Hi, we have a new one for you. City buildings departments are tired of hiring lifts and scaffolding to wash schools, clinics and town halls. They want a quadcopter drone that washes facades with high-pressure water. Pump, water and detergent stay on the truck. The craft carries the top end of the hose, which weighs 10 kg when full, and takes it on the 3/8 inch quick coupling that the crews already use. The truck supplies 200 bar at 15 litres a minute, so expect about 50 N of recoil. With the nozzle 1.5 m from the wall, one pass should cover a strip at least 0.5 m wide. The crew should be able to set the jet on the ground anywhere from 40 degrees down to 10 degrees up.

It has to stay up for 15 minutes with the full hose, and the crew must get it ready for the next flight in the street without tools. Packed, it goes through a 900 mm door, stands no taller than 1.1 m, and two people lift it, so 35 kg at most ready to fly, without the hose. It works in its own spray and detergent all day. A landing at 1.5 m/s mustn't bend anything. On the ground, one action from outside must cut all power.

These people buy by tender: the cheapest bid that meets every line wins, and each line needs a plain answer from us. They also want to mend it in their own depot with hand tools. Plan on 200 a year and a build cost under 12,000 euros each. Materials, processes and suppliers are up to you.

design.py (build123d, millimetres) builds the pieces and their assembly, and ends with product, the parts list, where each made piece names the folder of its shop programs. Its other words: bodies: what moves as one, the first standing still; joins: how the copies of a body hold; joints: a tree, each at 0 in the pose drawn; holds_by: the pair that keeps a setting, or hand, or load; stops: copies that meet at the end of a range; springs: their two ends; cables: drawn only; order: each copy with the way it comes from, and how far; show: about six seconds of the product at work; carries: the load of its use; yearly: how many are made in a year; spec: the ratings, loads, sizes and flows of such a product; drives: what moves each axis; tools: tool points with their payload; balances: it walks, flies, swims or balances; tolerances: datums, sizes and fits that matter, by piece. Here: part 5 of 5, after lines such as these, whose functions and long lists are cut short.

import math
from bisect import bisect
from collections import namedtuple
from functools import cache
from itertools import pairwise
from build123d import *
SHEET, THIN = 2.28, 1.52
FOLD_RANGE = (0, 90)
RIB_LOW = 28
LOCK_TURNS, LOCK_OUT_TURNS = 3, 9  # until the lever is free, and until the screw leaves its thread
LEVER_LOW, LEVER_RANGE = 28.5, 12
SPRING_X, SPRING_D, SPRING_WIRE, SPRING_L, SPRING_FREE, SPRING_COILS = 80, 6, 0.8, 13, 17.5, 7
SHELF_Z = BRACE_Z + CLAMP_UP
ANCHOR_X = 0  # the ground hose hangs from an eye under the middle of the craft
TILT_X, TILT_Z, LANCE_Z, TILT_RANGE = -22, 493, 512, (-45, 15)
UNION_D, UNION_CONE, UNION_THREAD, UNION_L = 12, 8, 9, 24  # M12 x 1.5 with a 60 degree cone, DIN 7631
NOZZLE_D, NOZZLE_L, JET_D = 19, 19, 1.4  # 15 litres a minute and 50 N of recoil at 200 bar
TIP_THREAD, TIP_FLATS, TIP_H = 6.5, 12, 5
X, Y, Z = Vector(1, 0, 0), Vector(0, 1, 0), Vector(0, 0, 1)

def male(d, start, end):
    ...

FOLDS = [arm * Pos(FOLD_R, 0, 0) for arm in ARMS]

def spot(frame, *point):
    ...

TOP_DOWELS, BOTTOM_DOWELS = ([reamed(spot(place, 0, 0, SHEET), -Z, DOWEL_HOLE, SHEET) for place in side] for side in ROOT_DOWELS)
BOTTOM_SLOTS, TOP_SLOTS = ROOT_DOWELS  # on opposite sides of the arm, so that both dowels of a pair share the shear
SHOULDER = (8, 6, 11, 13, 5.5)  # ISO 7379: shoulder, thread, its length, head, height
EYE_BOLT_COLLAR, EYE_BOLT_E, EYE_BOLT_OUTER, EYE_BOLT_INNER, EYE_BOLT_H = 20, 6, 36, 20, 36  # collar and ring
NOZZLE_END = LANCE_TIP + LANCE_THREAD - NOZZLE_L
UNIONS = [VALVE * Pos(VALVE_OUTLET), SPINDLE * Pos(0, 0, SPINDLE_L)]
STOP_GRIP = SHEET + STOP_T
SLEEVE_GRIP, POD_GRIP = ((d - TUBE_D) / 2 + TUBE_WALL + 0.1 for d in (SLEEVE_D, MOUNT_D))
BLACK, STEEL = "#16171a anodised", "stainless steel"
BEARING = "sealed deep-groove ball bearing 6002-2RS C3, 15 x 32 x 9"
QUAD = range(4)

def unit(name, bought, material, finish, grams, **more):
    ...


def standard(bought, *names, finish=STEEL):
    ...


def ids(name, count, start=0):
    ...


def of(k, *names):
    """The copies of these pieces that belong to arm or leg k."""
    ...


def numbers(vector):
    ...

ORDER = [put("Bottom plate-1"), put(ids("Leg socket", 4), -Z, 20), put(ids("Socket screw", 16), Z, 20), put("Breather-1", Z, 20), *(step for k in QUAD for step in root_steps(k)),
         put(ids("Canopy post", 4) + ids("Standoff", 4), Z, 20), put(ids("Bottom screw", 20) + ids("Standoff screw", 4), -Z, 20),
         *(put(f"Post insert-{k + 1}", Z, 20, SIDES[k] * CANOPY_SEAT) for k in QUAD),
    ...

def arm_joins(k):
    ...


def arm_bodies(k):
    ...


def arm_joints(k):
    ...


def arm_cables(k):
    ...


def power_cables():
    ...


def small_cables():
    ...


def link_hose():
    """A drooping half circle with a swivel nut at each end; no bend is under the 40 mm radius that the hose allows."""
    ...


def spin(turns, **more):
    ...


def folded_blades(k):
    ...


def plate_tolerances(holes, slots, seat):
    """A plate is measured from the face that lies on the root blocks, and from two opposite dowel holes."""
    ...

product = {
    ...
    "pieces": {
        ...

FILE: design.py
        **unit("Blade screw", "shoulder screw 8 x 20, M6, ISO 7379, 12.9, zinc flake", "alloy steel 12.9", "zinc steel", 15.1, threads=[male(6, Z * 0, Z * -SHOULDER[2])]),
        **unit("Latch pin", "hardened dowel pin 4 m6 x 20, stainless C1, ISO 8734", "hardened stainless steel", STEEL, 1.95),
        **unit("Blade spring", "disc spring DIN 2093 C 16 x 8.2 x 0.4, free height 0.9", "stainless spring steel 1.4310", "bright steel", 0.46, flexible=True),
        **unit("Hinge spring", "disc spring DIN 2093 A 16 x 8.2 x 0.9, free height 1.25", "stainless spring steel 1.4310", "bright steel", 1.05),
        **unit("Blade washer", "acetal shim washer 8.2 x 34 x 0.5", "acetal (POM)", "black plastic", 0.6), **unit("Thrust ring", "acetal shim washer 16.5 x 34 x 0.5", "acetal (POM)", "black plastic", 0.5),
        **unit("Stop rivet", f"sealed blind rivet 4 x 8, dome head, set in a stack of {STOP_GRIP:.1f}", "aluminium AlMg3.5", "aluminium", 0.7, set=True),
        **unit("Sleeve rivet", f"blind rivet 4 x 8, dome head, set in a stack of {SLEEVE_GRIP:.1f}", "aluminium AlMg3.5", "aluminium", 0.7, set=True),
        **unit("Pod rivet", f"blind rivet 4 x 10, dome head, set in a stack of {POD_GRIP:.1f}", "aluminium AlMg3.5", "aluminium", 0.7, set=True),
        **unit("Circlip", "shaft circlip DIN 471 15 x 1, groove 14.3 x 1.1", "spring steel", "blackened spring steel", 0.72),
        **unit("Wave washer", "wave spring washer 15 x 22 x 0.25, for 15 mm shaft, 35 N", "spring steel", "bright steel", 0.39, flexible=True),
        **unit("Bearing outer ring", BEARING, "bearing steel", "steel", 19), **unit("Bearing inner ring", BEARING, "bearing steel", "steel", 11),
        # Screws in tapped metal get medium threadlocker, except the knurled ones, which are turned by hand; the latch pins get retaining compound.
        **standard("ISO7089 M4", "Tilt washer"), **standard("ISO7089 M6", "Hinge washer"), **standard("NYLON M4", "Canopy washer", finish="white plastic"),
        **standard("ORING 43x1.5", "Lamp seal", finish="black rubber"), **standard("ORING 9x1.5", "Spindle seal", finish="black rubber"),
        **standard("ISO2338 5x10", "Root dowel"), **standard("ISO4026 M6x6", "Head plug"), **standard("ISO7380 M4x6", "Phase screw"), **standard("ISO7380 M6x8", "Main screw"),
        **standard("ISO7380 M2.5x6", "Cover screw"), **standard("ISO7380 M3x6", "Lamp board screw", "Strap screw"), **standard("ISO7380 M3x8", "Power socket screw", "Avionics screw"),
        **standard("ISO7380 M3x10", "Standoff screw", "Tray screw", "Lamp screw", "Camera screw"), **standard("ISO7380 M3x16", "Board screw", "Panel screw"), **standard("ISO7380 M3x25", "Brace bolt"),
        **standard("ISO7380 M4x10", "Valve screw", "Radar screw", "Shelf screw", "Bottom screw", "Top screw", "Socket screw", "Tower screw", "Pillar screw", "Link screw"),
        **standard("ISO7380 M4x12", "Bracket bolt"), **standard("ISO7380 M4x14", "Hanger bolt"), **standard("ISO7380 M4x30", "Lug screw", "Clamp screw", "Leg bolt", "Tee bolt"),
        **standard("ISO7380 M4x40", "Hub screw"), **standard("ISO7380 M5x8", "Tilt bolt"), **standard("ISO4762 M3x12", "Lid screw"), **standard("ISO4762 M3x16", "Terminal cover screw"),

        **standard("ISO4762 M4x16", "Pod screw", "Motor screw"), **standard("ISO4762 M4x20", "Sleeve screw"),
        **standard("ISO10511 M3", "Brace nut"), **standard("ISO10511 M4", "Leg nut", "Tee nut", "Bracket nut", "Hanger nut"), **standard("ISO7040 M6", "Hinge nut"),
    },
    "bodies": {"frame": ["Bottom plate-1"], **{name: parts for k in QUAD for name, parts in arm_bodies(k).items()}, "lance": ["Lance head-1", "Head plug-1", "Lance-1", "Nozzle-1", "Fan tip-1", "Tilt washer-1", "Tilt clamp screw-1"]},
    "joins": [*(join for k in QUAD for join in arm_joins(k)), ["Battery mat-1", "Top plate-1", "glue"], ["Satellite receiver-1", "Top plate-1", "glue"],
              *([strap, pack, "tie"] for strap in ids("Battery strap", 2) for pack in ids("Battery", 2)),
              *([plug, socket, "press"] for plug, socket in zip([*ids("Battery plug", 2), "Isolator plug-1"], ids("Power socket", 3))),
              *([terminal, "Distribution board-1", "solder"] for terminal in ids("Main terminal", 2)), ["Grommet-1", "Top plate-1", "snap"], ["Valve grommet-1", "Cage floor-1", "snap"],
              *([copy, "Bottom plate-1", "snap"] for copy in ("Power grommet-1", "Sensor grommet-1", "Breather-1"))],
    "joints": [*(joint for k in QUAD for joint in arm_joints(k)),
               {"name": "lance tilt", "type": "hinge", "on": "frame", "moves": "lance", "at": [TILT_X, 0, TILT_Z], "axis": [0, 1, 0], "range": list(TILT_RANGE), "holds_by": ["Lance head-1", "Lance tower-1"]}],
    "stops": [*({"joint": f"fold {k + 1}", "at": at, "between": of(k, "Arm sleeve", "Root block")} for k in QUAD for at in FOLD_RANGE),
              *({"joint": f"latch {k + 1}", "at": 0, "between": [of(k, "Latch pin")[1], *of(k, "Arm sleeve")]} for k in QUAD),
              *({"joint": f"lock {k + 1}", "at": 0, "between": of(k, "Lock screw", "Root block")} for k in QUAD),
              *({"joint": "lance tilt", "at": at, "between": ["Tilt clamp screw-1", "Lance tower-1"]} for at in TILT_RANGE)],
    "springs": [{"copy": f"Latch spring-{k + 1}", "from": [f"arm {k + 1}", numbers(spot(FOLDS[k], SPRING_X, 0, RIB_LOW))], "to": [f"latch {k + 1}", numbers(spot(FOLDS[k], SPRING_X, 0, RIB_LOW + SPRING_L))]} for k in QUAD],
    # Direct drive at 0.112 N m an ampere: 60 A rated, 150 A peak. The controllers hold it to 3,000 rpm until the spin test clears 3,500.
    "drives": [{"joint": f"rotor {k + 1}", "by": of(k, "Stator core", "Magnet ring"), "rated": 6.7, "peak": 16, "speed": 18000, "brake": False} for k in QUAD],
    "tools": [{"on": "Hose anchor-1", "at": [ANCHOR_X, 0, SHELF_Z - EYE_BOLT_H], "payload_kg": 10},  # the filled hose; the nozzle carries nothing
              {"on": "Fan tip-1", "at": [NOZZLE_END - TIP_H, 0, LANCE_Z], "payload_kg": 0}],
    "balances": True,
    # 51.8 V, 99 A in hover with a full hose: two packs in series, each with a 150 A time-lag fuse > QS10 and 6 AWG > isolator plug > M6 terminals of the distribution board
    #   > 8 mm bullet plugs and two 8 AWG leads to each speed controller > M4 terminals and three 10 AWG PTFE phase leads to its stator.
    #   One pod may draw 130 A for 3 s; the flight controller holds the sum to 300 A for 10 s, which lifts 2.1 times the working weight. The arms have no fuses, which would drop the craft.
    # 12 V, 8 A: distribution board > 3 A fuse > power module > flight controller, which feeds radio link and satellite receiver, each by its own lead.
    # 12 V, 3 x 2 A: distribution board > its own 3 A fuse > payload module > valve, radar and camera, each on a short-circuit-proof output. Isolated CAN joins it to the flight controller.
    # Video: camera > screened lead, tied to a pillar and the cage's floor > radio link.
    # 12 V, 0.12 A: each speed controller > keyed plug > its lamp board. PWM and CAN: flight controller > keyed plug and grey lead > each speed controller. The motors have no encoder or brake.
    # Water, 200 bar: ground hose > quick plug > valve > DN4 hose > spindle > head > lance > fan tip. The ground pump needs an unloader for when the valve shuts.
    # Stop: the radio's motor stop disarms the speed controllers, and pulling the isolator plug cuts every rail.
    "cables": [*(lead for k in QUAD for lead in arm_cables(k)), *power_cables(), *small_cables(), link_hose()],
    "tolerances": {"Top plate": plate_tolerances(TOP_DOWELS, TOP_SLOTS, 0), "Bottom plate": plate_tolerances(BOTTOM_DOWELS, BOTTOM_SLOTS, SHEET)},
    "order": ORDER,
    "show": [{"light": True, "seconds": 0.3},
             {"move": spin(3, **{"lance tilt": TILT_RANGE[0]}), "seconds": 1.6, "steady": True},
             {"move": spin(6, **{"lance tilt": TILT_RANGE[1]}), "seconds": 1.6, "steady": True},
             {"move": spin(7, **{"lance tilt": 0}), "seconds": 0.8},
             {"move": {**{name: angle for k in QUAD for name, angle in folded_blades(k).items()}, **{f"lock {k + 1}": 360 * LOCK_TURNS for k in QUAD}}, "seconds": 0.8},
             {"move": {f"latch {k + 1}": LEVER_RANGE for k in QUAD}, "seconds": 0.3},
             {"move": {f"fold {k + 1}": FOLD_RANGE[1] for k in QUAD}, "seconds": 1.4}],
    "carries": [{"on": ["Hose anchor-1"], "newtons": 100}],
    "spec": {"grams": 33500, "volts": 51.8, "watts": 5100, "run_hours": 0.25,
             "loads": [{"on": "Propeller hub-1", "newtons": 360, "way": [0, 0, 1]}, {"on": "Nozzle-1", "newtons": 50, "way": [1, 0, 0]}, {"in": "Lance-1", "bar": 200}],
             "flows": [{"of": "water", "bar": 200, "in": numbers(spot(UNIONS[1], 0, 0, UNION_L - 2)), "out": [NOZZLE_END - 2, 0, LANCE_Z], "bore": JET_D}]},
}
